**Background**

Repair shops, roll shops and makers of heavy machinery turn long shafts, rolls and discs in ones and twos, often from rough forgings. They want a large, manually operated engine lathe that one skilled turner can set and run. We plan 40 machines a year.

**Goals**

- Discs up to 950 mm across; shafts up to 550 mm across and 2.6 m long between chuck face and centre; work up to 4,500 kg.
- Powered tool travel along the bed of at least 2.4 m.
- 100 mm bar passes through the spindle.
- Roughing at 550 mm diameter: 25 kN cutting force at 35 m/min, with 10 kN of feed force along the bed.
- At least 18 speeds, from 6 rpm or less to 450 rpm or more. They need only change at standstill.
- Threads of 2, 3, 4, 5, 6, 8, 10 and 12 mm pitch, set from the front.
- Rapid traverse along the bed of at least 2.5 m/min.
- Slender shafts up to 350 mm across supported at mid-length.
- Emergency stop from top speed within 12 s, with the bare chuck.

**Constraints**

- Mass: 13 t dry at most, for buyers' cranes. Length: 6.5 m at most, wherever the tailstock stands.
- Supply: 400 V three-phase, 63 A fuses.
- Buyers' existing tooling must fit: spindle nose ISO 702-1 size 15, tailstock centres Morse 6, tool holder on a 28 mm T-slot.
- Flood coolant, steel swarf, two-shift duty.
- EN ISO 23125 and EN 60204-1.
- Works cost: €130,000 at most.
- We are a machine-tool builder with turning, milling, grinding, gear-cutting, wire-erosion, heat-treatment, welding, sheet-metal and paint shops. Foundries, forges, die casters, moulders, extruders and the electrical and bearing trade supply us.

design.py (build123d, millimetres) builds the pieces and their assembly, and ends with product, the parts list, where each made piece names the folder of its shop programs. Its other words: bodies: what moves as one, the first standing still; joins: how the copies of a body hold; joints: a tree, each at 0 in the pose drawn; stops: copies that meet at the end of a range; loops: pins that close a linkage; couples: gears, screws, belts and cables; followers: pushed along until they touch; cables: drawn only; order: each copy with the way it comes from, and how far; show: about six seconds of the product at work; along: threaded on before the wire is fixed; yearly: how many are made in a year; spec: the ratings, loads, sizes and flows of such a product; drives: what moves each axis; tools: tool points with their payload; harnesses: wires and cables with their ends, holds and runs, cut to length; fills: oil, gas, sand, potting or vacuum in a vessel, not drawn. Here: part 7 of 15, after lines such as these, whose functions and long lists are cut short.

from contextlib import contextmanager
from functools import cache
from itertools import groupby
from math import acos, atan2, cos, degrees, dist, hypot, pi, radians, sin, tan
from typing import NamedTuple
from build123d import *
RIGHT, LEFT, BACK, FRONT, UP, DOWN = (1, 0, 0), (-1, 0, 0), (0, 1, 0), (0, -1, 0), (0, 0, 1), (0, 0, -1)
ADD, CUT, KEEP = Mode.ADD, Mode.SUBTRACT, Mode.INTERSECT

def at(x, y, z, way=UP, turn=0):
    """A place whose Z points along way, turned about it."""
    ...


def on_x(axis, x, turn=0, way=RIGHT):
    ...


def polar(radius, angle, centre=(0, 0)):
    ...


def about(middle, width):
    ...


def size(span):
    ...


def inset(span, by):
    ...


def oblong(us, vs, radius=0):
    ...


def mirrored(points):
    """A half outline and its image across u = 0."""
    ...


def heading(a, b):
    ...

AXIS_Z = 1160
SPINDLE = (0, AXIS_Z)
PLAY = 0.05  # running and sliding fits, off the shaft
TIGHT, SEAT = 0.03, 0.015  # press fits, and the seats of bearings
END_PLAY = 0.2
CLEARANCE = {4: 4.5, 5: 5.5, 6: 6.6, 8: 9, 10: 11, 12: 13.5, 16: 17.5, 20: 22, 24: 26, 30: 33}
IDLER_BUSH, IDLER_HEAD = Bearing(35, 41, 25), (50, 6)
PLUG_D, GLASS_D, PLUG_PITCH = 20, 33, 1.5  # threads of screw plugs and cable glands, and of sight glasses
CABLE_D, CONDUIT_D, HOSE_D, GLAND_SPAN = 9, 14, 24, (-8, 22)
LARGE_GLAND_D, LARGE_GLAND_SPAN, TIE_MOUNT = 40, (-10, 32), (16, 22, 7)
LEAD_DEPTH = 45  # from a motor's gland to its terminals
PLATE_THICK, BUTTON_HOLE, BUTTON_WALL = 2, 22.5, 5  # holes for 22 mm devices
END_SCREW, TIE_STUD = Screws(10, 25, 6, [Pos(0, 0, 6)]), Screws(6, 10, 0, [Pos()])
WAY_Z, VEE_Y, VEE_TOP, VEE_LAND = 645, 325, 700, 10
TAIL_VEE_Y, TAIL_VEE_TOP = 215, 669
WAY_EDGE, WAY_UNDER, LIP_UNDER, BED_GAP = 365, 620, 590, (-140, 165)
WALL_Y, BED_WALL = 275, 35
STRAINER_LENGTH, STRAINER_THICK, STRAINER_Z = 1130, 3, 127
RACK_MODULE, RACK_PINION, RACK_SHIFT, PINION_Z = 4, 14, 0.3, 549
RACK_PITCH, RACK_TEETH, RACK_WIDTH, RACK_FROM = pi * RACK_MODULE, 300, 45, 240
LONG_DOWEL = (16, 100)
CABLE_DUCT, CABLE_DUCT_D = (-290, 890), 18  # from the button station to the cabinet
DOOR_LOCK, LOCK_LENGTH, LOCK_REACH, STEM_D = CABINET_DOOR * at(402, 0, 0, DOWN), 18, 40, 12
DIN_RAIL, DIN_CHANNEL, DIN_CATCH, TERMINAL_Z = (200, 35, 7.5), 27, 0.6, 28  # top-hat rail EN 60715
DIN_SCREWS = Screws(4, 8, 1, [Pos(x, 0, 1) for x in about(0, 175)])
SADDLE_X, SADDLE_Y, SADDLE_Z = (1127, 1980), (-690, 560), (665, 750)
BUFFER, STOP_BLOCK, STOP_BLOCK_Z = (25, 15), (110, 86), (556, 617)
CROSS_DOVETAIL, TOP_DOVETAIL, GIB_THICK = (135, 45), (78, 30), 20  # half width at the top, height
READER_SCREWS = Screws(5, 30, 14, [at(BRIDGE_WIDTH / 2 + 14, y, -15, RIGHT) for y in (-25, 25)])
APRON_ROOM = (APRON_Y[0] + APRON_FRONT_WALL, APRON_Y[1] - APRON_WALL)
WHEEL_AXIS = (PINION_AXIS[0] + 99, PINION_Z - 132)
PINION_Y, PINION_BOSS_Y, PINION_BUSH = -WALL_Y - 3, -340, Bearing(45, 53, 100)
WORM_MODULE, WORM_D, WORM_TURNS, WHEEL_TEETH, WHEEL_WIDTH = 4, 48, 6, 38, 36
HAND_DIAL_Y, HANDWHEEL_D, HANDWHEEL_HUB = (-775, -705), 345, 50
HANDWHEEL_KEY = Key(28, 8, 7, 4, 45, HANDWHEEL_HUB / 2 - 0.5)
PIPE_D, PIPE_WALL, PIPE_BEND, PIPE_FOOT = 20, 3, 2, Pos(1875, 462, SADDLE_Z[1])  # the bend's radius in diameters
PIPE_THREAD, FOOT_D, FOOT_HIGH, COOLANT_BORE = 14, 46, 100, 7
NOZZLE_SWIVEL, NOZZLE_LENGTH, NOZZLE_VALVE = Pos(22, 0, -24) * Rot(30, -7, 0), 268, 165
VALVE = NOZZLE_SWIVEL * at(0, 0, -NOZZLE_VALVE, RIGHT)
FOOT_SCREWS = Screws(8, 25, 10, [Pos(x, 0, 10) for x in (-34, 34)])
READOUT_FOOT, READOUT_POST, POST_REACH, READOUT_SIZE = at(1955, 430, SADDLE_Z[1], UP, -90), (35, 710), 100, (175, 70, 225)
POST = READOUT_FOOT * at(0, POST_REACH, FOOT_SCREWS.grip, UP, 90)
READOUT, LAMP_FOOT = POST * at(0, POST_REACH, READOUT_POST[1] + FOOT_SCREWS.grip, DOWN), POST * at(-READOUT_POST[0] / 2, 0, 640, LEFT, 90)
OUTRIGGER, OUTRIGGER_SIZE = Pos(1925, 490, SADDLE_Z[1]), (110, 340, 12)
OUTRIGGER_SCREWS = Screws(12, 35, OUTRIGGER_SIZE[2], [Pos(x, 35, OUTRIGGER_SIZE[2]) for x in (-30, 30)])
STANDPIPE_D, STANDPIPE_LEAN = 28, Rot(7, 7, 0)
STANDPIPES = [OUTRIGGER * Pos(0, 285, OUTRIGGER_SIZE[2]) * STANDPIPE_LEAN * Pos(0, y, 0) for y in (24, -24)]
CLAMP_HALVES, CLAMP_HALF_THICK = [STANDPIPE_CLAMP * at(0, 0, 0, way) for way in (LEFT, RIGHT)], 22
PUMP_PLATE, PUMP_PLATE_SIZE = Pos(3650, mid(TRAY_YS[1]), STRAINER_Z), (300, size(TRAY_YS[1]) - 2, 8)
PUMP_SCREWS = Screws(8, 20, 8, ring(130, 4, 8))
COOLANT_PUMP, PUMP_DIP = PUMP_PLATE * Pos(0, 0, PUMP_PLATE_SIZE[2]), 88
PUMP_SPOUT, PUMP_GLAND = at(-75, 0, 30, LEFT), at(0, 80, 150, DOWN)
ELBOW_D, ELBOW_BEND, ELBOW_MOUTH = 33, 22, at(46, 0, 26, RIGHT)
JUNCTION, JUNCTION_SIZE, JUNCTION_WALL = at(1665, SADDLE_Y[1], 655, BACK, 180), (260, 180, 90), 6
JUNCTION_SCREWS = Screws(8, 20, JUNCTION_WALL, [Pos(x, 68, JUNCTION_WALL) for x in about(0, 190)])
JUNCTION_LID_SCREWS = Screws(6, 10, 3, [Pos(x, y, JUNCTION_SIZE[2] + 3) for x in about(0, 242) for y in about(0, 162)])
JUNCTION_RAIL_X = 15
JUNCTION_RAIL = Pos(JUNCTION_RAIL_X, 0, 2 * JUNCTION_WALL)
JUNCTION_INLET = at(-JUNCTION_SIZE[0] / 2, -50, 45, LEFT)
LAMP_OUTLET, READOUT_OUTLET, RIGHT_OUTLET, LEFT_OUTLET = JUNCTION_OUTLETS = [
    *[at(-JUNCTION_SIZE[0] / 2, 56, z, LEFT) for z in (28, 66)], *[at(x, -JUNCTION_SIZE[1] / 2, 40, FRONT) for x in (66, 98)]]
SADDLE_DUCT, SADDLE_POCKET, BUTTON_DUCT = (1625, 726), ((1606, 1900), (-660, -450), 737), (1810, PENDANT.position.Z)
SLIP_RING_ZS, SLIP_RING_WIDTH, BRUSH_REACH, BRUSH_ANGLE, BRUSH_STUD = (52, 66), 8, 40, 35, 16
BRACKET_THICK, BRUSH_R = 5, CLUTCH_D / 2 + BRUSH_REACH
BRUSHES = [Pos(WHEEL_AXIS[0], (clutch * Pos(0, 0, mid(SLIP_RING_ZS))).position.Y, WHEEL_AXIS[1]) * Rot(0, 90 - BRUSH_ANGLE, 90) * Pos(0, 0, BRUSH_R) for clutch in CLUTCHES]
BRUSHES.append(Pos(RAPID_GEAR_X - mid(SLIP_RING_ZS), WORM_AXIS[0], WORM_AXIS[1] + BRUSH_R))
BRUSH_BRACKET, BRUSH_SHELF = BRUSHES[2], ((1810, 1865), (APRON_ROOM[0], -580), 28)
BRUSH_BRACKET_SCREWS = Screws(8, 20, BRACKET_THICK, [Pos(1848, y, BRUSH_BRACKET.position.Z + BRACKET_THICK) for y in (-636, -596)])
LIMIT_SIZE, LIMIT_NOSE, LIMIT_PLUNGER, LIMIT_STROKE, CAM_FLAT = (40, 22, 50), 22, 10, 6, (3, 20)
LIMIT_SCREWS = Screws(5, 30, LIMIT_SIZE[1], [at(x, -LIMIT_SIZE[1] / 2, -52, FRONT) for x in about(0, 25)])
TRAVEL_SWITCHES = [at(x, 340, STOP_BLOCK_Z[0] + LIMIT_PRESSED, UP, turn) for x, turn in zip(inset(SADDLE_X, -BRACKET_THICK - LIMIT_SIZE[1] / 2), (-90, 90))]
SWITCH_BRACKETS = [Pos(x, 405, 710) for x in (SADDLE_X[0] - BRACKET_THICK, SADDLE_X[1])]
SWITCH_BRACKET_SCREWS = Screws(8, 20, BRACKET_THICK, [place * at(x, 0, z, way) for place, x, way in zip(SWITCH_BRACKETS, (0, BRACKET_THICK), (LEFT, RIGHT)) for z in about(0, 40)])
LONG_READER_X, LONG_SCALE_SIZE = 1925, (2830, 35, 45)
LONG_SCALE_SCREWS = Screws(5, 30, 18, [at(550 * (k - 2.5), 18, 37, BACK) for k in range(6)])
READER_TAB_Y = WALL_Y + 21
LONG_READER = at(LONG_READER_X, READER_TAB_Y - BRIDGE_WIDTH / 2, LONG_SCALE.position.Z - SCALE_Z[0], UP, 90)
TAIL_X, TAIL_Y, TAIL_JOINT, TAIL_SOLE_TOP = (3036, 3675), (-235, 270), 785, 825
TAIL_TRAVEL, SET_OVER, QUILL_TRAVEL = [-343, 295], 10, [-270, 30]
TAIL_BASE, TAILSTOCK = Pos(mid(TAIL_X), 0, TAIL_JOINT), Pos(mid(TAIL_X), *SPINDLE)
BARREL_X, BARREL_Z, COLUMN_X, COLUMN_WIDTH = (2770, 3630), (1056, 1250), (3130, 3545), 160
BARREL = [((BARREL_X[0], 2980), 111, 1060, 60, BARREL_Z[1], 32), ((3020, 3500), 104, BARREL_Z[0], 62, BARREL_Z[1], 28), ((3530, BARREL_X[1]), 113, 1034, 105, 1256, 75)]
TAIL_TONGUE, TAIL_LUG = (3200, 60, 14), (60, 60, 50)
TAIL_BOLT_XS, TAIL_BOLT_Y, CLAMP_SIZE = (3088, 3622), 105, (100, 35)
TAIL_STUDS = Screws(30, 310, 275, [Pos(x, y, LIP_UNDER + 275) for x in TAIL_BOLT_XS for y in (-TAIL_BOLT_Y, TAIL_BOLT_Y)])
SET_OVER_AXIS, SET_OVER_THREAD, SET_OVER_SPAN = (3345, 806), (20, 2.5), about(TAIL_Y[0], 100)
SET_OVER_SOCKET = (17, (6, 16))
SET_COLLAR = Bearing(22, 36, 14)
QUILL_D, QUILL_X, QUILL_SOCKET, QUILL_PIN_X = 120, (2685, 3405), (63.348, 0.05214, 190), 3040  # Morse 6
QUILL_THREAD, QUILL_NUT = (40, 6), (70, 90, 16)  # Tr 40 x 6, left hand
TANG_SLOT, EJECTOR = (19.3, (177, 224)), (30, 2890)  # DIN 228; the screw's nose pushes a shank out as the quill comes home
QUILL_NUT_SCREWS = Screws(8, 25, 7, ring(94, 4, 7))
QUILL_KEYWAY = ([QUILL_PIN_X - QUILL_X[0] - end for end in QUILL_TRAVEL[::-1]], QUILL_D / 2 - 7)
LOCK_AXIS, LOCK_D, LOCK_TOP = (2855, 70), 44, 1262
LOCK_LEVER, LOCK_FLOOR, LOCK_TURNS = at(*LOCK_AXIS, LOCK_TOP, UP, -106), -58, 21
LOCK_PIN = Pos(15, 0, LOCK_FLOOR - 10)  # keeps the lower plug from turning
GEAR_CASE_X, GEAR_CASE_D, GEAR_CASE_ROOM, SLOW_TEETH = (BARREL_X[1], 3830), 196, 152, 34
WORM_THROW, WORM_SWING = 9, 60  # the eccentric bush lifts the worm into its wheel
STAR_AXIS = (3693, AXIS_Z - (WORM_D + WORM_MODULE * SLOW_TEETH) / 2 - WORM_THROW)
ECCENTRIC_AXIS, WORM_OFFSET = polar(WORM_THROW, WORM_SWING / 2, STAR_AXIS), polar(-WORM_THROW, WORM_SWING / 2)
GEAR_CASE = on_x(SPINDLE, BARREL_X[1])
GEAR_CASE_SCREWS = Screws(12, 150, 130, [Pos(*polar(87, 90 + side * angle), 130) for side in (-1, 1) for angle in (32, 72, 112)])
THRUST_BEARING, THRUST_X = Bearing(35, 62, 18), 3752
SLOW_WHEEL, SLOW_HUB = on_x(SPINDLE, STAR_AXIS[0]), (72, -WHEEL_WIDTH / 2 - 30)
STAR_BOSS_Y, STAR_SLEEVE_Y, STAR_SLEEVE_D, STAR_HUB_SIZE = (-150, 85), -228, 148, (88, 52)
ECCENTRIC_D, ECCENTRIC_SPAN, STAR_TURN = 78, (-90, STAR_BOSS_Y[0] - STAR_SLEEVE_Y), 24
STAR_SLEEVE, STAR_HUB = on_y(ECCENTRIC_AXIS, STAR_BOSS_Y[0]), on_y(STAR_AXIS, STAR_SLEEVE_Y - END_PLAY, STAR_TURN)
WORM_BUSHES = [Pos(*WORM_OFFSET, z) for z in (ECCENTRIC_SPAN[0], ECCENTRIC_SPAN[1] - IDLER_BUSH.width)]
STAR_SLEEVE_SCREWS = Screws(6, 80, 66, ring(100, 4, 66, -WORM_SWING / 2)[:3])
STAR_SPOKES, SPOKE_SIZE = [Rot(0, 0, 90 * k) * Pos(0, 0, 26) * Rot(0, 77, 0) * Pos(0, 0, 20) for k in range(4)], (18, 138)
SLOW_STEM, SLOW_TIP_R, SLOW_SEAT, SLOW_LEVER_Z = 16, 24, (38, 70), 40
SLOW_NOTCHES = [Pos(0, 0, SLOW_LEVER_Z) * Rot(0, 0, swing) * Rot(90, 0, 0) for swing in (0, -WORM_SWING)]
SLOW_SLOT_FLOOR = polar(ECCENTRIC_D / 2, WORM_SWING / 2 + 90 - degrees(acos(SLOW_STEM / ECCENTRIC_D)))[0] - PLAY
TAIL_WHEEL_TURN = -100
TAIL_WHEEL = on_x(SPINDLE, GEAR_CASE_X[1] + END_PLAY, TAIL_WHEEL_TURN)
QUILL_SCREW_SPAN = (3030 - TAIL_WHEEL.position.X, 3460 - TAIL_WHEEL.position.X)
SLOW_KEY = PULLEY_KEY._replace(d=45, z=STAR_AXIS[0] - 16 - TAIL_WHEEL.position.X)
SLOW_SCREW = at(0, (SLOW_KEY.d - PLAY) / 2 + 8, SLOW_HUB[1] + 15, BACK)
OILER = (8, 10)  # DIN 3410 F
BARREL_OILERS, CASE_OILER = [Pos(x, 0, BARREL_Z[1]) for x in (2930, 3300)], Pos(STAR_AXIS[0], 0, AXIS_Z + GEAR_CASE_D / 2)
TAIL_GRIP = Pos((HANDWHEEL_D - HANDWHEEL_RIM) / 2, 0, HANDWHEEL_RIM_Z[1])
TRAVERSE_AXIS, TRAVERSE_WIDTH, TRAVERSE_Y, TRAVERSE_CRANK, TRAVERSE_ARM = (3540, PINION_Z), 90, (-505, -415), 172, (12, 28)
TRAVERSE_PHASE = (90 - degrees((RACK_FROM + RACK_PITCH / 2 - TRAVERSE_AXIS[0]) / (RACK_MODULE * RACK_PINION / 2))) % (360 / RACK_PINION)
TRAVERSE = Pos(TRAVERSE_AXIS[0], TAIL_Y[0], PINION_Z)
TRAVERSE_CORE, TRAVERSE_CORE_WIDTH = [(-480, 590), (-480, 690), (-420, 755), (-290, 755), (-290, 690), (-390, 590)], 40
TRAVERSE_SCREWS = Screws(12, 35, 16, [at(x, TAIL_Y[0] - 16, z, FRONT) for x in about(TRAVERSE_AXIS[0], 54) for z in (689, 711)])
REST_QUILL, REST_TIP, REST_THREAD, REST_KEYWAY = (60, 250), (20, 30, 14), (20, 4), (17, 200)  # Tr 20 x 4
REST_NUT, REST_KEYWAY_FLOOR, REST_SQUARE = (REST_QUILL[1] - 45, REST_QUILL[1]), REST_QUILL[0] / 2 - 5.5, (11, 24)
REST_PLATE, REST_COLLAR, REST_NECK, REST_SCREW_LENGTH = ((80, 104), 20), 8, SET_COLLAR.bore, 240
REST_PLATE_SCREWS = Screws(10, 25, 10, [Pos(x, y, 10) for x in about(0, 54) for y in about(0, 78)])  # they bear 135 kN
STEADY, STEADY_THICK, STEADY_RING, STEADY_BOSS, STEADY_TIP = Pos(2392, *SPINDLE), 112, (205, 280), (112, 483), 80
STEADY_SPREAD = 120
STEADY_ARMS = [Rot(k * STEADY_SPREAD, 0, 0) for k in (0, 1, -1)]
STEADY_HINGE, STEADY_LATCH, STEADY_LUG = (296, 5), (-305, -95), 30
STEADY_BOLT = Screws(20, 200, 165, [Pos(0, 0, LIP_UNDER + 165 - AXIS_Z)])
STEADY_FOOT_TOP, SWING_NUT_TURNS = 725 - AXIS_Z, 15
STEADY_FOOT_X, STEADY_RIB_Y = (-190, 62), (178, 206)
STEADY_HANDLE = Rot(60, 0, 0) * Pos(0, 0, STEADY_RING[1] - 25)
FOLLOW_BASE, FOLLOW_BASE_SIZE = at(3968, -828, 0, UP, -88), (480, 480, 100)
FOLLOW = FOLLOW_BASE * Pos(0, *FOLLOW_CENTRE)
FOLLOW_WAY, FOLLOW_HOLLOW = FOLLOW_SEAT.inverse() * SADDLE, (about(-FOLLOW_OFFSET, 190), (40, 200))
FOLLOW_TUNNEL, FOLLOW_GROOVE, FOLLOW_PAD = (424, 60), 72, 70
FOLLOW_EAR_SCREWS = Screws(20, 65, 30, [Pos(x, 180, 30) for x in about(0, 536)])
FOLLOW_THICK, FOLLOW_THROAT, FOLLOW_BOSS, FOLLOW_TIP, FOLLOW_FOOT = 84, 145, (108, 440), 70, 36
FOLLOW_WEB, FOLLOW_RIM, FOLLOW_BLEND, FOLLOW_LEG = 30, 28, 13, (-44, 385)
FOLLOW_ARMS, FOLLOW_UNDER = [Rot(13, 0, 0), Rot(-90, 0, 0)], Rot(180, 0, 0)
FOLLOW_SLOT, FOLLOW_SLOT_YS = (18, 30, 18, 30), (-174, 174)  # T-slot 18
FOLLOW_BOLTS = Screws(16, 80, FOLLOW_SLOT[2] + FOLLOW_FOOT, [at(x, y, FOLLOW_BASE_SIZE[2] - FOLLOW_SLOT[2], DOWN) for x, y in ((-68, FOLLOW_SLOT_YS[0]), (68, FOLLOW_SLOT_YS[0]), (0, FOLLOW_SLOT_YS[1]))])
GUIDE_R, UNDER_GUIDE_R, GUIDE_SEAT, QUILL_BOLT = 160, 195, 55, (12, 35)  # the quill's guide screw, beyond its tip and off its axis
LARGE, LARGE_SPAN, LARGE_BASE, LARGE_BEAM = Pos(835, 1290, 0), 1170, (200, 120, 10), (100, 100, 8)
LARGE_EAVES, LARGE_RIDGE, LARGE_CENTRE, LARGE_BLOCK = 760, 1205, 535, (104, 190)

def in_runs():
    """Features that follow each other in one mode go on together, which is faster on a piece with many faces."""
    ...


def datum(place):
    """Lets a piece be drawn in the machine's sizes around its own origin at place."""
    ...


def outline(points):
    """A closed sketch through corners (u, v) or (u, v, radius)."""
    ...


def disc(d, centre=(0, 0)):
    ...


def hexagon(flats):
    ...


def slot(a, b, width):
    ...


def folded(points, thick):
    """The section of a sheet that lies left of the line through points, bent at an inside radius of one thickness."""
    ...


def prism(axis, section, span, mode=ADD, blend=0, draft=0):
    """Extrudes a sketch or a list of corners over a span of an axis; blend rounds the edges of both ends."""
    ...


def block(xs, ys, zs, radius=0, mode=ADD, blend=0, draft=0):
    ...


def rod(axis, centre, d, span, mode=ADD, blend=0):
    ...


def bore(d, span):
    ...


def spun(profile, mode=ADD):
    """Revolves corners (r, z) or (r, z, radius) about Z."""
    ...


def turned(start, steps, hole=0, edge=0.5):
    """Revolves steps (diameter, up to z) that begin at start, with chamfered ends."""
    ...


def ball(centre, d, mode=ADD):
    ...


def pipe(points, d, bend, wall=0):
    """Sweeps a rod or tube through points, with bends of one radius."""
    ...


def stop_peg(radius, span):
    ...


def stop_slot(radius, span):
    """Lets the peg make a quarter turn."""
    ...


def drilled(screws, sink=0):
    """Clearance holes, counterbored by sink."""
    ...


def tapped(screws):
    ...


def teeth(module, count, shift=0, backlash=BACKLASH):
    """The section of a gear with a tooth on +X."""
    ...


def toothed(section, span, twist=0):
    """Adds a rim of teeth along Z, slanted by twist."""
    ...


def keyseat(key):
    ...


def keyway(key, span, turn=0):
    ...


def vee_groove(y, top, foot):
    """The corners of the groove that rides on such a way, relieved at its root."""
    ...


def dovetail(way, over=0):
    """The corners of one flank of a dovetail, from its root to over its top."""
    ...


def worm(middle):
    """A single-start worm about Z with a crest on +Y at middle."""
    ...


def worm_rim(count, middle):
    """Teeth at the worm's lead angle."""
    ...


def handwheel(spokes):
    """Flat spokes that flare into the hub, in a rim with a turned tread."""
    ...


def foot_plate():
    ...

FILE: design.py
def make_coolant_nozzle():
    """A swivel elbow, drop tube, plug valve and nozzle."""
    x, _, z = NOZZLE_SWIVEL.position
    with BuildPart() as part:
        rod("x", (0, 0), 31, (-PIPE_THREAD, 36), blend=3)
        with Locations(NOZZLE_SWIVEL):
            ball((0, 0, 0), 42)
            turned(-NOZZLE_LENGTH, [(13, 30 - NOZZLE_LENGTH), (10, -NOZZLE_VALVE - 28), (26, 28 - NOZZLE_VALVE), (17, 0)], edge=2)
        with Locations(VALVE):
            rod("z", (0, 0), 24, (0, 15))
            bore(STEM_D + PLAY, (-8, 15))
            stop_slot(8.5, (12, 15))
        rod("x", (0, 0), PIPE_D, (-PIPE_THREAD, 0), CUT)
        rod("x", (0, 0), PIPE_D - 2 * PIPE_WALL, (0, x + 7), CUT)
        rod("z", (x, 0), COOLANT_BORE + 4, (z - 6, 0), CUT)
        with Locations(NOZZLE_SWIVEL):
            bore(COOLANT_BORE, (-NOZZLE_LENGTH, 0))
    return part.part


def make_coolant_valve_handle():
    """Drawn open."""
    with BuildPart() as part:
        turned(-8, [(STEM_D, 15 + PLAY), (22, 22)])
        prism("z", slot((0, 0), polar(75, 150), 14), (17, 21))
        rod("y", (0, 0), COOLANT_BORE, about(0, STEM_D + 2), CUT)
        stop_peg(8.5, (12.5, 16))
    return part.part


def make_hose_elbow():
    """Screws onto a standpipe that ends at z = 0, and grips a hose in its mouth."""
    x, _, z = ELBOW_MOUTH.position
    with BuildPart() as part:
        pipe([(0, 0, 0), (0, 0, z), (x, 0, z)], ELBOW_D, ELBOW_BEND, (ELBOW_D - STANDPIPE_D) / 2 + PIPE_WALL)
        spun(oblong((STANDPIPE_D / 2, ELBOW_D / 2 + 2), (-PIPE_THREAD, 2)))
        with Locations(ELBOW_MOUTH):
            spun(oblong((STANDPIPE_D / 2, ELBOW_D / 2 + 2), (-PIPE_THREAD, 0)))
            bore(HOSE_D, (-PIPE_THREAD, 0))
    return part.part


def make_work_lamp():
    """A shade on two arms, with a friction knuckle at each joint."""
    elbow, head = (-150, 10, 75), (-62, 20, 125)
    with BuildPart() as part:
        foot_plate()
        pipe([(0, 0, 5), (0, 0, 55), elbow], 22, 24)
        pipe([elbow, head], 18, 0)
        for x, y, z in (elbow, head):
            rod("y", (x, z), 44, about(y, 46))
        rod("y", (elbow[0], elbow[2]), 26, about(elbow[1], 84))
        with Locations(Pos(head) * Rot(-14, 48, 0)):
            spun([(0, 5), (26, 5), (30, 55), (72, 125), (68, 125), (26, 70), (0, 70)])
            spun([(0, 70), (14, 70), (25, 100), (18, 110), (0, 110)])
    return part.part

@cache
def make_post_plate():
    with BuildPart() as part:
        prism("z", mirrored([(46, -25, 8), (46, 25, 8), (26, POST_REACH + 26, 8)]), (0, FOOT_SCREWS.grip))
        drilled(FOOT_SCREWS)
    return part.part


def make_readout_post():
    side, length = READOUT_POST
    with BuildPart() as part:
        block(about(0, side), about(0, side), (0, length))
        tapped(FOOT_SCREWS.on(POST.inverse() * LAMP_FOOT))
    return part.part


def make_readout():
    """Hangs down Z from its foot, with its face toward +Y."""
    width, depth, height = READOUT_SIZE
    with BuildPart() as part:
        block(about(0, width), about(0, depth), (-height, 0), 8, blend=4)
        for z in (-190, -145):
            block(about(0, width - 40), (depth / 2 - 1.5, depth), about(z, 32), mode=CUT)
        with Locations(*[(x, depth / 2, z) for x in range(-52, 53, 26) for z in (-95, -68, -41)]):
            block(about(0, 18), (-1, 1.5), about(0, 18))
        tapped(FOOT_SCREWS)
    return part.part


def make_outrigger():
    width, length, thick = OUTRIGGER_SIZE
    with BuildPart() as part:
        block(about(0, width), (0, length), (0, thick), 10)
        drilled(OUTRIGGER_SCREWS)
        with datum(OUTRIGGER), Locations(*STANDPIPES):
            bore(STANDPIPE_D + 0.25, (-30, 20))
    return part.part


def make_pipe_clamp_half():
    with BuildPart() as part:
        block(about(0, 104), about(0, 30), (0.5, CLAMP_HALF_THICK), 4)
        for x in (-24, 24):
            rod("y", (x, 0), STANDPIPE_D, about(0, 30), CUT)
        bore(CLEARANCE[12], (0, CLAMP_HALF_THICK))
    return part.part


def make_pump_plate():
    length, width, thick = PUMP_PLATE_SIZE
    with BuildPart() as part:
        block(about(0, length), about(0, width), (0, thick), 6)
        bore(102, (0, thick))
        tapped(PUMP_SCREWS.on(Pos(0, 0, thick)))
    return part.part


def make_coolant_pump():
    """Draws through its foot; the impeller is inside."""
    x, _, z = PUMP_SPOUT.position
    with BuildPart() as part:
        turned(-PUMP_DIP, [(98, -55), (60, 0), (150, 8), (90, 50), (112, 230)], edge=4)
        rod("x", (0, z), 30, (x, 0))
        block(about(0, 70), (40, 102), (PUMP_GLAND.position.Z, 220), 6)
        bore(30, (-PUMP_DIP, z + 12))
        rod("x", (0, z), 16, (x, 0), CUT)
        with Locations(PUMP_GLAND):
            bore(PLUG_D, (-LEAD_DEPTH, 0))
        drilled(PUMP_SCREWS)
    return part.part


def strainer(width, fields, rounds):
    """Lies in a tray, with two fields of slots so far from its middle, and holes to lift it by."""
    slots = [(side * fields + 28 * column - 70, 9 * row - 31.5) for side in (-1, 1) for column in range(6) for row in range(8)]
    with BuildPart() as part:
        rim = outline(oblong(about(0, STRAINER_LENGTH), about(0, width - 2), 10))
        holes = [disc(d, (x, 0)) for d, xs in rounds for x in xs] + [outline(oblong(about(x, 20), about(y, 3))) for x, y in slots]
        prism("z", Face(rim.wire(), [hole.wire() for hole in holes]), (0, STRAINER_THICK))
    return part.part


# ---------------------------------------------------------------- Electrics on the carriage


def make_junction_box():
    (width, height, depth), wall = JUNCTION_SIZE, JUNCTION_WALL
    with BuildPart() as part, in_runs():
        block(about(0, width), about(0, height), (0, depth), 9)
        block(about(0, width - 2 * wall), about(0, height - 2 * wall), (wall, depth), 3, CUT)
        with Locations(*JUNCTION_LID_SCREWS.places):
            rod("z", (0, 0), 14, (-depth, -JUNCTION_LID_SCREWS.grip))
        for d, places in ((LARGE_GLAND_D, [JUNCTION_INLET]), (PLUG_D, JUNCTION_OUTLETS)):
            with Locations(*places):
                bore(d, (-2 * wall, 0))
        with datum(JUNCTION):
            rod("y", SADDLE_DUCT, CABLE_DUCT_D + 2, (SADDLE_Y[1], SADDLE_Y[1] + wall), CUT)
        drilled(JUNCTION_SCREWS)
        block(about(JUNCTION_RAIL_X, DIN_RAIL[0]), about(0, DIN_CHANNEL), (wall, 2 * wall))
        tapped(JUNCTION_LID_SCREWS)
        tapped(DIN_SCREWS.on(JUNCTION_RAIL))
    return part.part


def make_junction_lid():
    width, height, depth = JUNCTION_SIZE
    with BuildPart() as part:
        block(about(0, width), about(0, height), (depth, depth + JUNCTION_LID_SCREWS.grip), 9)
        drilled(JUNCTION_LID_SCREWS)
    return part.part


def make_limit_switch():
    """With the tip of its plunger at the origin."""
    width, thick, height = LIMIT_SIZE
    with BuildPart() as part:
        block(about(0, width), about(0, thick), (-LIMIT_NOSE - height, -LIMIT_NOSE), 2)
        rod("z", (0, 0), LIMIT_PLUNGER + 6, (-LIMIT_NOSE, -2 * LIMIT_STROKE))
        bore(LIMIT_PLUNGER + PLAY, (-LIMIT_NOSE - 2 * LIMIT_STROKE, 0))
        drilled(LIMIT_SCREWS)
    return part.part


def make_limit_plunger():
    with BuildPart() as part:
        spun([(0, -LIMIT_NOSE - LIMIT_STROKE), (LIMIT_PLUNGER / 2, -LIMIT_NOSE - LIMIT_STROKE), (LIMIT_PLUNGER / 2, 0, 4.5), (0, 0)])
    return part.part


def make_switch_bracket():
    """Hangs from an end of the saddle and reaches under the stop block; its tab takes the reader of the long scale."""
    x, y, z = SWITCH_BRACKETS[1].position
    tab, arm_top, arm_end = about((LONG_READER * READER_SCREWS.places[0]).position.Z, 36), STOP_BLOCK_Z[0] - 14, WALL_Y + LONG_SCALE_SIZE[1] + 7
    with BuildPart() as part, datum(SWITCH_BRACKETS[1]):
        prism("x", [(y + 20, z + 35, 6), (y - 20, z + 35, 6), (y - 20, arm_top, 10), (arm_end, arm_top, 4), (arm_end, tab[0]), (y - 40, tab[0], 20), (y + 20, tab[0] + 60, 20)], (x, x + BRACKET_THICK))
        prism("z", folded([(x, arm_end), (x, READER_TAB_Y), (LONG_READER_X - 40, READER_TAB_Y)], BRACKET_THICK), tab)
        drilled(SWITCH_BRACKET_SCREWS)
        tapped(LIMIT_SCREWS.on(TRAVEL_SWITCHES[1]))
        tapped(READER_SCREWS.on(LONG_READER))
    return part.part


def make_long_scale():
    length, thick, height = LONG_SCALE_SIZE
    with BuildPart() as part:
        prism("x", [(0, 0), (thick, 0, 2), (thick, height, 2), (0, height)], about(0, length))
        drilled(LONG_SCALE_SCREWS, thick)
    return part.part


def make_brush_holder():
    """Two sprung brushes for the slip rings of a clutch, on an M22 stud."""
    with BuildPart() as part:
        block(about(0, 28), about(0, 26), (8 - BRUSH_REACH, 0), 3)
        turned(-1, [(22, BRUSH_STUD)])
        for x in about(0, size(SLIP_RING_ZS)):
            rod("z", (x, 0), SLIP_RING_WIDTH - 2, (-BRUSH_REACH, 0))
    return part.part


def make_brush_bracket():
    """Lies over the rod clutch, and leans up over the two clutches on the wheel shaft."""
    x, y, z = BRUSH_BRACKET.position
    seat = polar(BRUSH_R, BRUSH_ANGLE, WHEEL_AXIS)
    knee = (seat[0] + (seat[1] - z) * tan(radians(BRUSH_ANGLE)), z)
    with BuildPart() as part, datum(BRUSH_BRACKET):
        prism("y", folded([polar(22, BRUSH_ANGLE + 90, seat), knee, (x + 22, z)], BRACKET_THICK), (BRUSHES[1].position.Y - 22, y + 22))
        block((BRUSH_SHELF[0][1], x + 40), (APRON_ROOM[0] - 20, y - 40), about(z, 20), 8, CUT)
        with Locations(*BRUSHES):
            bore(BUTTON_HOLE, (0, BRACKET_THICK))
        drilled(BRUSH_BRACKET_SCREWS)
    return part.part


# ---------------------------------------------------------------- Tailstock


def way_foot(front, back, top):
    """The section of a foot that stands on the flat way and the inner vee."""
    clear = WAY_Z + 6
    return [(front, WAY_Z), (BED_GAP[0], WAY_Z), (BED_GAP[0], clear), *vee_groove(TAIL_VEE_Y, TAIL_VEE_TOP, clear), (back, clear), (back, top), (front, top)]


def make_tailstock_base():
    x, width, height = TAIL_TONGUE
    with BuildPart() as part, in_runs(), datum(TAIL_BASE):
        prism("x", way_foot(*TAIL_Y, TAIL_JOINT), TAIL_X)
        block(inset(TAIL_X, 100), (-115, 150), (WAY_Z, TAIL_JOINT - 35), 25, CUT)
        block(about(x, width - PLAY), (TAIL_Y[0], -TAIL_Y[0]), (TAIL_JOINT, TAIL_JOINT + height))
        block(about(SET_OVER_AXIS[0], TAIL_LUG[0]), about(0, TAIL_LUG[1]), (TAIL_JOINT, TAIL_JOINT + TAIL_LUG[2]), 8)
        rod("y", SET_OVER_AXIS, SET_OVER_THREAD[0], about(0, TAIL_LUG[1]), CUT)
        drilled(TAIL_STUDS)
        tapped(TRAVERSE_SCREWS)
    return part.part


@cache
def make_clamp_plate():
    """Bears under the lips of the bed; it takes the steady's stud, or two of the tailstock's."""
    with BuildPart() as part:
        block(about(0, CLAMP_SIZE[0]), inset(BED_GAP, -35), (-CLAMP_SIZE[1], 0), 8)
        for y, d in ((0, STEADY_BOLT.d), (-TAIL_BOLT_Y, TAIL_STUDS.d), (TAIL_BOLT_Y, TAIL_STUDS.d)):
            rod("z", (0, y), d, (-CLAMP_SIZE[1], 0), CUT)
    return part.part


def make_tailstock_body():
    low, high = BARREL_Z
    x, width, height = TAIL_TONGUE
    side = COLUMN_WIDTH / 2
    with BuildPart() as barrel:
        loft([Plane.YZ.offset(end) * outline(mirrored([(half, bottom, under), (half, top, over)])) for span, half, bottom, under, top, over in BARREL for end in span], ruled=True)
        fillet(barrel.faces().sort_by(Axis.X)[0].edges(), 16)
    with BuildPart() as part, in_runs(), datum(TAILSTOCK):
        prism("x", mirrored([(-TAIL_Y[0], TAIL_JOINT), (-TAIL_Y[0], TAIL_SOLE_TOP, 10)]), TAIL_X)
        prism("x", mirrored([(side + 85, TAIL_SOLE_TOP - 25), (side + 85, TAIL_SOLE_TOP - 1), (side, TAIL_SOLE_TOP + 14, 60), (side, AXIS_Z)]), COLUMN_X, blend=10)
        prism("y", [(COLUMN_X[0] + 20, TAIL_SOLE_TOP - 20), (TAIL_X[0] + 12, TAIL_SOLE_TOP - 20), (2815, low + 20), (COLUMN_X[0] + 20, low + 20)], about(0, 124), blend=12)
        add(barrel.part)
        rod("y", SET_OVER_AXIS, 41, (TAIL_Y[0], -side))
        block(inset(COLUMN_X, 25), about(0, COLUMN_WIDTH - 50), (TAIL_JOINT, low), 20, CUT)
        prism("y", [(COLUMN_X[0] + 50, TAIL_SOLE_TOP + 10), (TAIL_X[0] + 22, TAIL_SOLE_TOP + 10, 20), (2868, low, 15), (COLUMN_X[0] + 50, low)], about(0, 66), CUT)
        block(about(x, width), inset(TAIL_Y, -10), (TAIL_JOINT, TAIL_JOINT + height + 1), mode=CUT)
        rod("x", SPINDLE, QUILL_D, BARREL_X, CUT)
        rod("z", LOCK_AXIS, LOCK_D, (AXIS_Z + LOCK_FLOOR, high + 10), CUT)
        with Locations(Pos(*LOCK_AXIS, AXIS_Z) * LOCK_PIN):
            bore(6, (0, 20))
        rod("z", (QUILL_PIN_X, 0), 16, (AXIS_Z, high + 10), CUT)
        with Locations(*BARREL_OILERS):
            bore(OILER[0], (AXIS_Z - high, 0))
        rod("y", SET_OVER_AXIS, SET_OVER_THREAD[0] + 2, (TAIL_Y[0], 0), CUT)
        tapped(GEAR_CASE_SCREWS.on(GEAR_CASE))
        for stud in TAIL_STUDS.places:
            u, v, _ = stud.position
            prism("z", slot((u, v - SET_OVER), (u, v + SET_OVER), TAIL_STUDS.d + 0.2), (TAIL_JOINT, TAIL_SOLE_TOP), CUT)
    return part.part


def make_set_over_screw():
    """Along Z, with z = 0 under its head."""
    with BuildPart() as part:
        turned(SET_OVER_SPAN[0], [(SET_OVER_THREAD[0], SET_OVER_SPAN[1] + 5), (SET_COLLAR.bore - PLAY, 0), (36, SET_OVER_SOCKET[1][1])], edge=1)
        prism("z", hexagon(SET_OVER_SOCKET[0]), SET_OVER_SOCKET[1], CUT)
        bore(SET_OVER_SOCKET[0] - 0.5, inset(SET_OVER_SOCKET[1], -3))
    return part.part


def set_collar(collar):
    """DIN 705 A, with its M6 hole on +Y."""
    with BuildPart() as part:
        turned(0, [(collar.outside, collar.width)], collar.bore)
        rod("y", (0, collar.width / 2), 6, (0, collar.outside), CUT)
    return part.part


def collar_screw(collar):
    return at(0, (collar.bore - PLAY) / 2 + 8, collar.width / 2, BACK)


def make_quill():
    mouth, taper, depth = QUILL_SOCKET
    length = size(QUILL_X)
    with BuildPart() as part:
        turned(0, [(QUILL_D - PLAY, length)], edge=2)
        spun([(0, 0), (mouth / 2, 0), ((mouth - taper * depth) / 2, depth), (0, depth)], CUT)
        bore(QUILL_THREAD[0] + 4, (0, length))
        bore(QUILL_NUT[0], (length - QUILL_NUT[1] - 2, length))
        prism("x", slot(*[(0, end) for end in inset(TANG_SLOT[1], TANG_SLOT[0] / 2)], TANG_SLOT[0]), about(0, QUILL_D), CUT)
        prism("y", slot(*[(0, end) for end in QUILL_KEYWAY[0]], 16 + PLAY), (QUILL_KEYWAY[1], QUILL_D), CUT)
        tapped(QUILL_NUT_SCREWS.on(Pos(0, 0, length)))
    return part.part


def make_quill_nut():
    d, length, flange = QUILL_NUT
    with BuildPart() as part:
        turned(-length, [(d - PLAY, 0), (QUILL_D - 4, flange)], QUILL_THREAD[0], 1)
        drilled(QUILL_NUT_SCREWS, flange)
    return part.part


def make_quill_screw():
    """Along Z, with z = 0 at the handwheel's shoulder."""
    zero, (start, end) = TAIL_WHEEL.position.X, QUILL_SCREW_SPAN
    with BuildPart() as part:
        turned(EJECTOR[1] - zero, [(EJECTOR[0], start), (QUILL_THREAD[0], end + 10), (SLOW_KEY.d - PLAY, STAR_AXIS[0] + WHEEL_WIDTH / 2 - zero), (THRUST_BEARING.outside, THRUST_X - zero), (THRUST_BEARING.bore - PLAY, 0),
                       (HANDWHEEL_KEY.d - PLAY, HANDWHEEL_HUB - 1)], edge=1)
        keyseat(SLOW_KEY)
        keyseat(HANDWHEEL_KEY)
        tapped(END_SCREW.on(Pos(0, 0, HANDWHEEL_HUB)))
    return part.part


def make_tailstock_handwheel():
    with BuildPart() as part:
        add(handwheel(3))
        with Locations(TAIL_GRIP):
            bore(10, (-18, 0))
    return part.part


def make_slow_feed_wheel():
    span = (SLOW_HUB[1], WHEEL_WIDTH / 2)
    with BuildPart() as part, in_runs():
        worm_rim(SLOW_TEETH, 0)
        turned(span[0], [(SLOW_HUB[0], 0)], edge=1)
        bore(SLOW_KEY.d, span)
        keyway(SLOW_KEY, span, TAIL_WHEEL_TURN)
        with Locations(SLOW_SCREW):
            bore(6, (-12, 12))
    return part.part


def make_gear_case():
    start, end = GEAR_CASE_X
    shoulder = end - 45
    with BuildPart() as part, in_runs(), datum(Pos(start, *SPINDLE)):
        with Locations(on_x(SPINDLE, 0)):
            spun([(0, start), (GEAR_CASE_D / 2 + 2, start), (GEAR_CASE_D / 2, shoulder, 8), (76, shoulder), (72, end, 8), (0, end)])
        rod("y", ECCENTRIC_AXIS, 124, STAR_BOSS_Y, blend=4)
        rod("x", SPINDLE, GEAR_CASE_ROOM, (start, THRUST_X + 4), CUT)
        rod("x", SPINDLE, THRUST_BEARING.outside + 1, (start, THRUST_X + THRUST_BEARING.width), CUT)
        rod("x", SPINDLE, THRUST_BEARING.bore, GEAR_CASE_X, CUT)
        rod("y", ECCENTRIC_AXIS, ECCENTRIC_D, (STAR_BOSS_Y[0], 0), CUT)
        rod("y", ECCENTRIC_AXIS, ECCENTRIC_D + 8, (STAR_BOSS_Y[0] - ECCENTRIC_SPAN[0], STAR_BOSS_Y[1] - 22), CUT)
        with Locations(CASE_OILER):
            bore(OILER[0], (-30, 5))
        drilled(GEAR_CASE_SCREWS.on(GEAR_CASE), 40)
        tapped(STAR_SLEEVE_SCREWS.on(STAR_SLEEVE))
    return part.part


def make_slow_feed_worm():
    """Along Z toward the front, with z = 0 under the quill's axis."""
    hub, collar = END_PLAY - STAR_SLEEVE_Y, ECCENTRIC_SPAN[0] - STAR_BOSS_Y[0] - END_PLAY
    with BuildPart() as part:
        turned(-46, [(36, collar - 6), (46, collar), (IDLER_BUSH.bore - PLAY, hub), (28 - PLAY, hub + STAR_HUB_SIZE[1] - 1)], edge=1)
        tapped(END_SCREW.on(Pos(0, 0, hub + STAR_HUB_SIZE[1])))
        with Locations(Rot(0, 0, STAR_TURN + 45 - WORM_SWING)):
            rod("x", (0, hub + 14), 8, about(0, 40), CUT)
        worm(0)
    return part.part


def make_eccentric_bush():
    with BuildPart() as part:
        turned(ECCENTRIC_SPAN[0], [(ECCENTRIC_D - PLAY, ECCENTRIC_SPAN[1])], edge=1)
        rod("z", WORM_OFFSET, IDLER_BUSH.bore + 1, ECCENTRIC_SPAN, CUT)
        with Locations(*WORM_BUSHES):
            bore(IDLER_BUSH.outside, (0, IDLER_BUSH.width))
        with Locations(SLOW_NOTCHES[0]):
            bore(SLOW_STEM, (10, ECCENTRIC_D))
    return part.part


def make_worm_sleeve():
    """The lever swings in its slot, and is screwed down into the seat at either end."""
    with BuildPart() as part:
        turned(0, [(STAR_SLEEVE_D, ECCENTRIC_SPAN[1])], edge=3)
        bore(ECCENTRIC_D, (0, ECCENTRIC_SPAN[1]))
        drilled(STAR_SLEEVE_SCREWS, 15)
        with Locations(Rot(0, 0, -WORM_SWING / 2)):
            block(about(0, STAR_SLEEVE_D), (-STAR_SLEEVE_D, -SLOW_SLOT_FLOOR), about(SLOW_LEVER_Z, SLOW_STEM + 2 * PLAY), mode=CUT)
        with Locations(*SLOW_NOTCHES):
            bore(SLOW_SEAT[0], (SLOW_SEAT[1], STAR_SLEEVE_D))
    return part.part


def make_slow_feed_lever():
    stem, r, seat = SLOW_STEM / 2, SLOW_SEAT[0] / 2 - PLAY, SLOW_SEAT[1] - SLOW_TIP_R
    with BuildPart() as part:
        spun([(0, 0), (stem - 1, 0), (stem, 1), (stem, seat), (r, seat), (r, seat + 8), (15, 102), (6, 102), (6, 132), (10, 137), (13, 192, 6), (0, 192)])
    return part.part


def make_star_hub():
    d, length = STAR_HUB_SIZE
    with BuildPart() as part:
        spun([(14, 0), (d / 2, 0), (d / 2, length - 6), (d / 2 - 8, length), (14, length)])
        with Locations(*STAR_SPOKES):
            bore(SPOKE_SIZE[0], (0, 40))
        with Locations(Rot(0, 0, 45)):
            rod("x", (0, 14), 8, about(0, d), CUT)
    return part.part


def spoke(length):
    with BuildPart() as part:
        turned(0, [(SPOKE_SIZE[0] + TIGHT, length)], edge=1)
        bore(10, (length - 18, length))
    return part.part


def lock_plug(span, hole):
    """One of the two plugs that pinch the quill, with z = 0 at the quill's axis."""
    with BuildPart() as part:
        turned(span[0], [(LOCK_D - PLAY, span[1])], hole, 1)
        rod("x", (-LOCK_AXIS[1], 0), QUILL_D, about(0, LOCK_D), CUT)
        with Locations(LOCK_PIN):
            bore(6 + 2 * PLAY, (0, 22))
    return part.part


def make_lock_lever():
    end = (205, 0, 140)
    with BuildPart() as part:
        spun([(0, 0), (25, 0), (25, 66, 5), (0, 66)])
        pipe([(0, 0, 45), (185, 0, 75), end], 20, 35)
        ball(end, 34)
        bore(16, (0, 50))
    return part.part


def make_traverse_bracket():
    face, (front, back) = TAIL_Y[0], TRAVERSE_Y
    arch = [(face - 10, 780), (-420, 780, 90), (front, 690, 60), (front, PINION_Z), (back, PINION_Z), (back, 680, 20), (-375, 722, 20), (face - 10, 722)]
    with BuildPart() as part, in_runs(), datum(TRAVERSE):
        prism("y", oblong(about(TRAVERSE_AXIS[0], TRAVERSE_WIDTH - 6), (677, 783), 10), (face - TRAVERSE_SCREWS.grip, face))
        prism("x", arch, about(TRAVERSE_AXIS[0], TRAVERSE_WIDTH - 6), blend=8)
        rod("y", TRAVERSE_AXIS, TRAVERSE_WIDTH, inset(TRAVERSE_Y, -2))
        prism("x", TRAVERSE_CORE, about(TRAVERSE_AXIS[0], TRAVERSE_CORE_WIDTH), CUT)
        rod("y", TRAVERSE_AXIS, 35, inset(TRAVERSE_Y, -2), CUT)
        drilled(TRAVERSE_SCREWS)
    return part.part


def make_traverse_pinion():
    start, end = PINION_Y - TRAVERSE_Y[1] - 2, PINION_Y - TRAVERSE_Y[0] + 2
    with BuildPart() as part:
        turned(0, [(45, start - END_PLAY), (35 - PLAY, end + END_PLAY), (25 - PLAY, end + 30)], edge=1)
        toothed(teeth(RACK_MODULE, RACK_PINION, RACK_SHIFT), (0, RACK_WIDTH))
        with Locations(Rot(0, 0, -TRAVERSE_PHASE)):
            rod("x", (0, end + 15), 8, about(0, 40), CUT)
    return part.part


def make_traverse_crank():
    with BuildPart() as part:
        spun([(0, END_PLAY), (25, END_PLAY), (25, 30, 1.5), (0, 30)])
        prism("z", slot((0, 0), (0, -TRAVERSE_CRANK), 24), TRAVERSE_ARM, blend=3)
        bore(25, (0, 30))
        rod("x", (0, 15), 8, about(0, 50), CUT)
        rod("z", (0, -TRAVERSE_CRANK), 10, TRAVERSE_ARM, CUT)
    return part.part


# ---------------------------------------------------------------- Rests


def rest_quill(length, keyway=None):
    d = REST_QUILL[0]
    with BuildPart() as part:
        turned(0, [(d - PLAY, length)], edge=1.5)
        bore(REST_TIP[1], (0, REST_TIP[2] + 1))
        if keyway:
            bore(REST_THREAD[0] + 2, (0, REST_NUT[0]))
            bore(REST_THREAD[0], REST_NUT)
            prism("x", slot((0, keyway[0]), (0, keyway[1]), 12 + PLAY), (REST_KEYWAY_FLOOR, d), CUT)
    return part.part


@cache
def make_rest_tip():
    height, d, depth = REST_TIP
    with BuildPart() as part:
        spun([(0, 0), (20, 0), (28, 6, 4), (28, height), ((d + TIGHT) / 2, height), ((d + TIGHT) / 2, height + depth - 1), (d / 2 - 1, height + depth), (0, height + depth)])
    return part.part


@cache
def make_rest_screw():
    """With z = 0 on its collar."""
    top = REST_PLATE[1] + 16
    with BuildPart() as part:
        turned(-REST_SCREW_LENGTH, [(REST_THREAD[0], -REST_COLLAR), (34, -PLAY), (REST_NECK - PLAY, top + REST_SQUARE[1])])
        with BuildSketch(Plane.XY.offset(top)):
            Circle(REST_NECK)
            RectangleRounded(REST_SQUARE[0], REST_SQUARE[0], 1, mode=CUT)
        extrude(amount=REST_SQUARE[1], mode=CUT)
    return part.part


def rest_plate(sides):
    with BuildPart() as part:
        block(*[about(0, side) for side in sides], (0, REST_PLATE[1]), 10)
        bore(REST_NECK, (0, REST_PLATE[1]))
        drilled(REST_PLATE_SCREWS, 10)
    return part.part


@cache
def make_rest_plate():
    return rest_plate(REST_PLATE[0])


@cache
def make_steady_plate():
    return rest_plate((STEADY_THICK - 2, STEADY_BOSS[0] - 2))


def quill_bore(tip, end):
    """A quill's bore along Z, with the holes of its guide screw and end plate."""
    bore(REST_QUILL[0], (tip, end))
    rod("x", (0, tip + GUIDE_R), 12, (0, 70), CUT)
    tapped(REST_PLATE_SCREWS.on(Pos(0, 0, end)))


def under_ring(radius, half):
    """The panel between the legs, from the foot up to a circle round the work."""
    with BuildSketch() as sketch:
        Polygon((-half - 14, STEADY_FOOT_TOP), (half + 14, STEADY_FOOT_TOP), (half, -120), (-half, -120), align=None)
        Circle(radius, mode=CUT)
        fillet(sketch.vertices(), 14)
    return sketch.sketch

def make_steady_base():
    (width, end), foot = STEADY_BOSS, STEADY_FOOT_TOP
    thick = about(0, STEADY_THICK)
    over, under, heel, armpit = [polar(side * width / 2, 180 - STEADY_SPREAD, polar(reach, 90 - STEADY_SPREAD)) for side, reach in ((1, end), (-1, end), (-1, end - 30), (-1, 262))]
    arm = [(255, foot - 20), heel, (*under, 12), (*over, 12)]
    with BuildPart() as part, in_runs():
        prism("x", [(-335, 20), (-335, -129, 30), *[(-y, *rest) for y, *rest in arm[::-1]], *arm, (345, -134, 20), (330, -85, 20), (250, -60, 20), (243, 20)], thick, blend=8)
        block(thick, about(0, 700), (0, 30), mode=CUT)
        for face in ((thick[0] - 10, -15), (15, thick[1] + 10)):
            prism("x", under_ring(STEADY_RING[0] + 32, 162), face, CUT, 6)
            for side in (-1, 1):
                prism("x", [(side * y, *rest) for y, *rest in ((*armpit, 14), (under[0], under[1] - 1), (under[0], foot), (208, foot))], face, CUT)
        prism("x", under_ring(STEADY_RING[1], 120), thick, CUT)
        rod("x", (0, 0), 2 * STEADY_RING[0], thick, CUT)
        # The foot reaches toward the headstock, and a rib runs down to it from each leg
        prism("x", [(y, z - AXIS_Z) for y, z in way_foot(-250, 262, AXIS_Z + foot)], STEADY_FOOT_X)
        prism("x", oblong(about(0, 2 * STEADY_RIB_Y[0] - 40), (foot - 38, foot + 30), 20), (STEADY_FOOT_X[0], thick[0] - 6), CUT)
        for side in (-1, 1):
            prism("y", [(STEADY_FOOT_X[0] + 4, foot - 20), (thick[0] + 25, foot - 20), (thick[0] + 25, -125), (STEADY_FOOT_X[0] + 4, foot + 6, 20)], sorted(side * y for y in STEADY_RIB_Y), blend=6)
        prism("x", slot(STEADY_HINGE, (280, -100), 64), about(0, 44))
        rod("x", STEADY_HINGE, LONG_DOWEL[0], thick, CUT)
        block(about(0, 24), (-340, STEADY_LATCH[0] + 24), (STEADY_LATCH[1] - 24, 0), mode=CUT)
        rod("x", STEADY_LATCH, LONG_DOWEL[0], thick, CUT)
        with Locations(*STEADY_ARMS[1:]):
            quill_bore(STEADY_TIP, end)
        drilled(STEADY_BOLT)
    return part.part


def make_steady_cap():
    (inner, outer), (width, end) = STEADY_RING, STEADY_BOSS
    half, thick = STEADY_THICK / 2, about(0, STEADY_THICK - 2)
    with BuildPart() as part, in_runs():
        with Locations(at(0, 0, 0, RIGHT, 180)):
            spun([(r, z, *blend) for z, r, *blend in mirrored([(half - 4, inner), (half, inner + 4), (half, inner + 30), (half - 14, outer, 20)])])
        prism("x", [(-inner - 15, -20), (-335, -20), (-335, STEADY_LUG, 8), (-inner - 15, STEADY_LUG)], thick, blend=4)
        block(about(0, 200), about(0, 700), (-400, 0), mode=CUT)
        prism("x", mirrored([(60, inner + 8), (125, 205), (width / 2, 262, 70), (width / 2, end, 12)]), thick, blend=8)
        prism("x", [(190, 165), (250, 125, 40), (335, 135, 16), (328, STEADY_HINGE[1] - 32, 30), (266, STEADY_HINGE[1] - 32, 24), (262, 25), (225, 25)], thick, blend=6)
        prism("x", slot(STEADY_HINGE, (STEADY_HINGE[0] + 60, STEADY_HINGE[1] + 30), 84), about(0, 44 + 2 * END_PLAY), CUT)
        rod("x", STEADY_HINGE, LONG_DOWEL[0] + 2 * PLAY, about(0, 140), CUT)
        prism("z", slot((0, STEADY_LATCH[0]), (0, -360), 22), (0, STEADY_LUG), CUT)
        quill_bore(STEADY_TIP, end)
        with Locations(STEADY_HANDLE):
            bore(SPOKE_SIZE[0], (0, 30))
    return part.part


def make_swing_bolt():
    """DIN 444, M20 x 160."""
    with BuildPart() as part:
        turned(10, [(20, 160)])
        rod("x", (0, 0), 40, about(0, 22))
        rod("x", (0, 0), 16 + 2 * PLAY, about(0, 22), CUT)
    return part.part


def follow_way_section():
    x, _, z = FOLLOW_WAY.position
    return [(x + u, z + v) for u, v in mirrored([(u + 2 * PLAY, v) for u, v in dovetail(CROSS_DOVETAIL)])]


def make_follow_rest_base():
    length, width, height = FOLLOW_BASE_SIZE
    throat, room, lip, depth = FOLLOW_SLOT
    half, (tunnel, roof) = width / 2, FOLLOW_TUNNEL
    with BuildPart() as part, in_runs():
        prism("x", [(-half, 0), (half, 0), (half, height - 8, 10), (-half + 26, height - 8, 10), (-half, 34, 10)], about(0, length))
        prism("y", mirrored([(length / 2, 0), (length / 2 - 12, height - 8, 12)]), about(0, width), KEEP)
        for y in FOLLOW_SLOT_YS:
            block(about(0, length - 28), about(y, 76), (height - 30, height), 4)
            prism("x", [(y + u, height - v) for u, v in mirrored([(throat / 2, 0), (throat / 2, lip), (room / 2, lip), (room / 2, depth)])], about(0, length), CUT)
        for side in (-1, 1):
            block(about(side * (length / 2 + 15), 80), about(half - 60, 76), (0, 30), 16)
        block(about(0, length + 24), (-half, 80 - half), (0, 32), 6)
        drilled(FOLLOW_EAR_SCREWS)
        prism("y", follow_way_section(), (0, half), CUT)
        block(*FOLLOW_HOLLOW, (0, roof), 20, CUT)
        prism("y", oblong(about(0, tunnel), (-20, roof), 4), (-half, 0), CUT)
        prism("y", oblong((tunnel / 2 - FOLLOW_GROOVE, tunnel / 2), (-20, roof), 4), (0, half), CUT)
    return part.part


def follow_rest_frame(sole):
    """The bosses, the throat's rim and the leg as one outline, with stock at the faces that are milled."""
    width, end = FOLLOW_BOSS
    with BuildSketch() as frame:
        Circle(FOLLOW_THROAT + FOLLOW_RIM)
        add(outline([(0, 0), polar(400, 90 + FOLLOW_ARMS[0].orientation.X), (-400, 0), (0, -400)]), mode=CUT)
        for arm in FOLLOW_ARMS:
            add(Rot(0, 0, arm.orientation.X) * outline(oblong(about(0, width), (0, end + 20))))
        add(outline(oblong(FOLLOW_LEG, (sole - 20, 0))))
        Circle(FOLLOW_THROAT, mode=CUT)
        fillet([corner for corner in frame.vertices() if corner.Y > 0 and abs(hypot(corner.X, corner.Y) - FOLLOW_THROAT - FOLLOW_RIM) < 1 or abs(corner.X - FOLLOW_LEG[1]) < 1 and corner.Y > sole], 24)
    return frame.sketch


def make_follow_rest():
    width, end = FOLLOW_BOSS
    thick, sole = about(0, FOLLOW_THICK), FOLLOW_BASE_SIZE[2] - (FOLLOW_BASE.inverse() * FOLLOW).position.Z
    panel = [(66, sole + FOLLOW_FOOT, 20), (356, sole + FOLLOW_FOOT, 20), (356, -62, 20), (168, -62, 20), (128, -126, 60), (66, -160, 20)]
    with BuildPart() as part:
        prism("x", follow_rest_frame(sole), thick, blend=9)
        prism("x", [(-40, 165), (-40, 322), (235, 305, 400), (388, 40), (155, 40), (125, 100), (60, 148)], about(0, FOLLOW_WEB))
        fillet([edge for edge in part.edges().filter_by(lambda edge: abs(abs(edge.center().X) - FOLLOW_WEB / 2) < 0.1) if hypot(edge.center().Y, edge.center().Z) < 290], FOLLOW_BLEND)
        for side in (-1, 1):
            prism("x", panel, sorted((side * 13, side * 60)), CUT, blend=FOLLOW_BLEND)
        prism("x", [(125, -200, 24), (332, -200, 24), (332, -100, 24), (178, -100, 24)], thick, CUT)
        prism("z", mirrored([(96, 62, 20), (96, 124, 20), (56, 175, 30), (56, 480, 24)]), (sole, sole + FOLLOW_FOOT))
        block(thick, inset(FOLLOW_LEG, -20), (sole - 20, sole), mode=CUT)
        with Locations(*FOLLOW_ARMS):
            block(thick, about(0, width + 20), (end, end + 20), mode=CUT)
            rod("x", (0, FOLLOW_TIP + GUIDE_R), 44, (0, GUIDE_SEAT))
            quill_bore(FOLLOW_TIP, end)
        with Locations(FOLLOW_UNDER):
            rod("x", (0, UNDER_GUIDE_R), 44, (0, GUIDE_SEAT))
            bore(REST_QUILL[0], (FOLLOW_TIP, -sole))
            rod("x", (0, UNDER_GUIDE_R), 12, (0, GUIDE_SEAT), CUT)
        drilled(FOLLOW_BOLTS.on(FOLLOW.inverse() * FOLLOW_BASE))
    return part.part


def h_beam(place, length):
    """A beam along Z of place, with its web in the plane y = 0."""
    depth, width, wall = LARGE_BEAM
    with Locations(place):
        prism("z", mirrored([(depth / 2 - wall, wall / 2), (depth / 2 - wall, width / 2), (depth / 2, width / 2), (depth / 2, -width / 2), (depth / 2 - wall, -width / 2), (depth / 2 - wall, -wall / 2)]), (-100, length))


def large_mitre():
    """The rafter's slope, and two points of the mitre between post and rafter."""
    corner = (LARGE_SPAN / 2, LARGE_EAVES)
    slope = heading(corner, (LARGE_BLOCK[0] / 2, LARGE_RIDGE))
    return slope, [polar(reach, (slope + 270) / 2, corner) for reach in (-300, 300)]


def make_large_steady_post():
    _, (outer, inner) = large_mitre()
    with BuildPart() as part:
        h_beam(Pos((LARGE_SPAN - LARGE_BEAM[0]) / 2, 0, LARGE_BASE[1]), LARGE_EAVES)
        prism("y", [outer, inner, (inner[0], LARGE_BASE[1]), (outer[0], LARGE_BASE[1])], about(0, 200), KEEP)
    return part.part
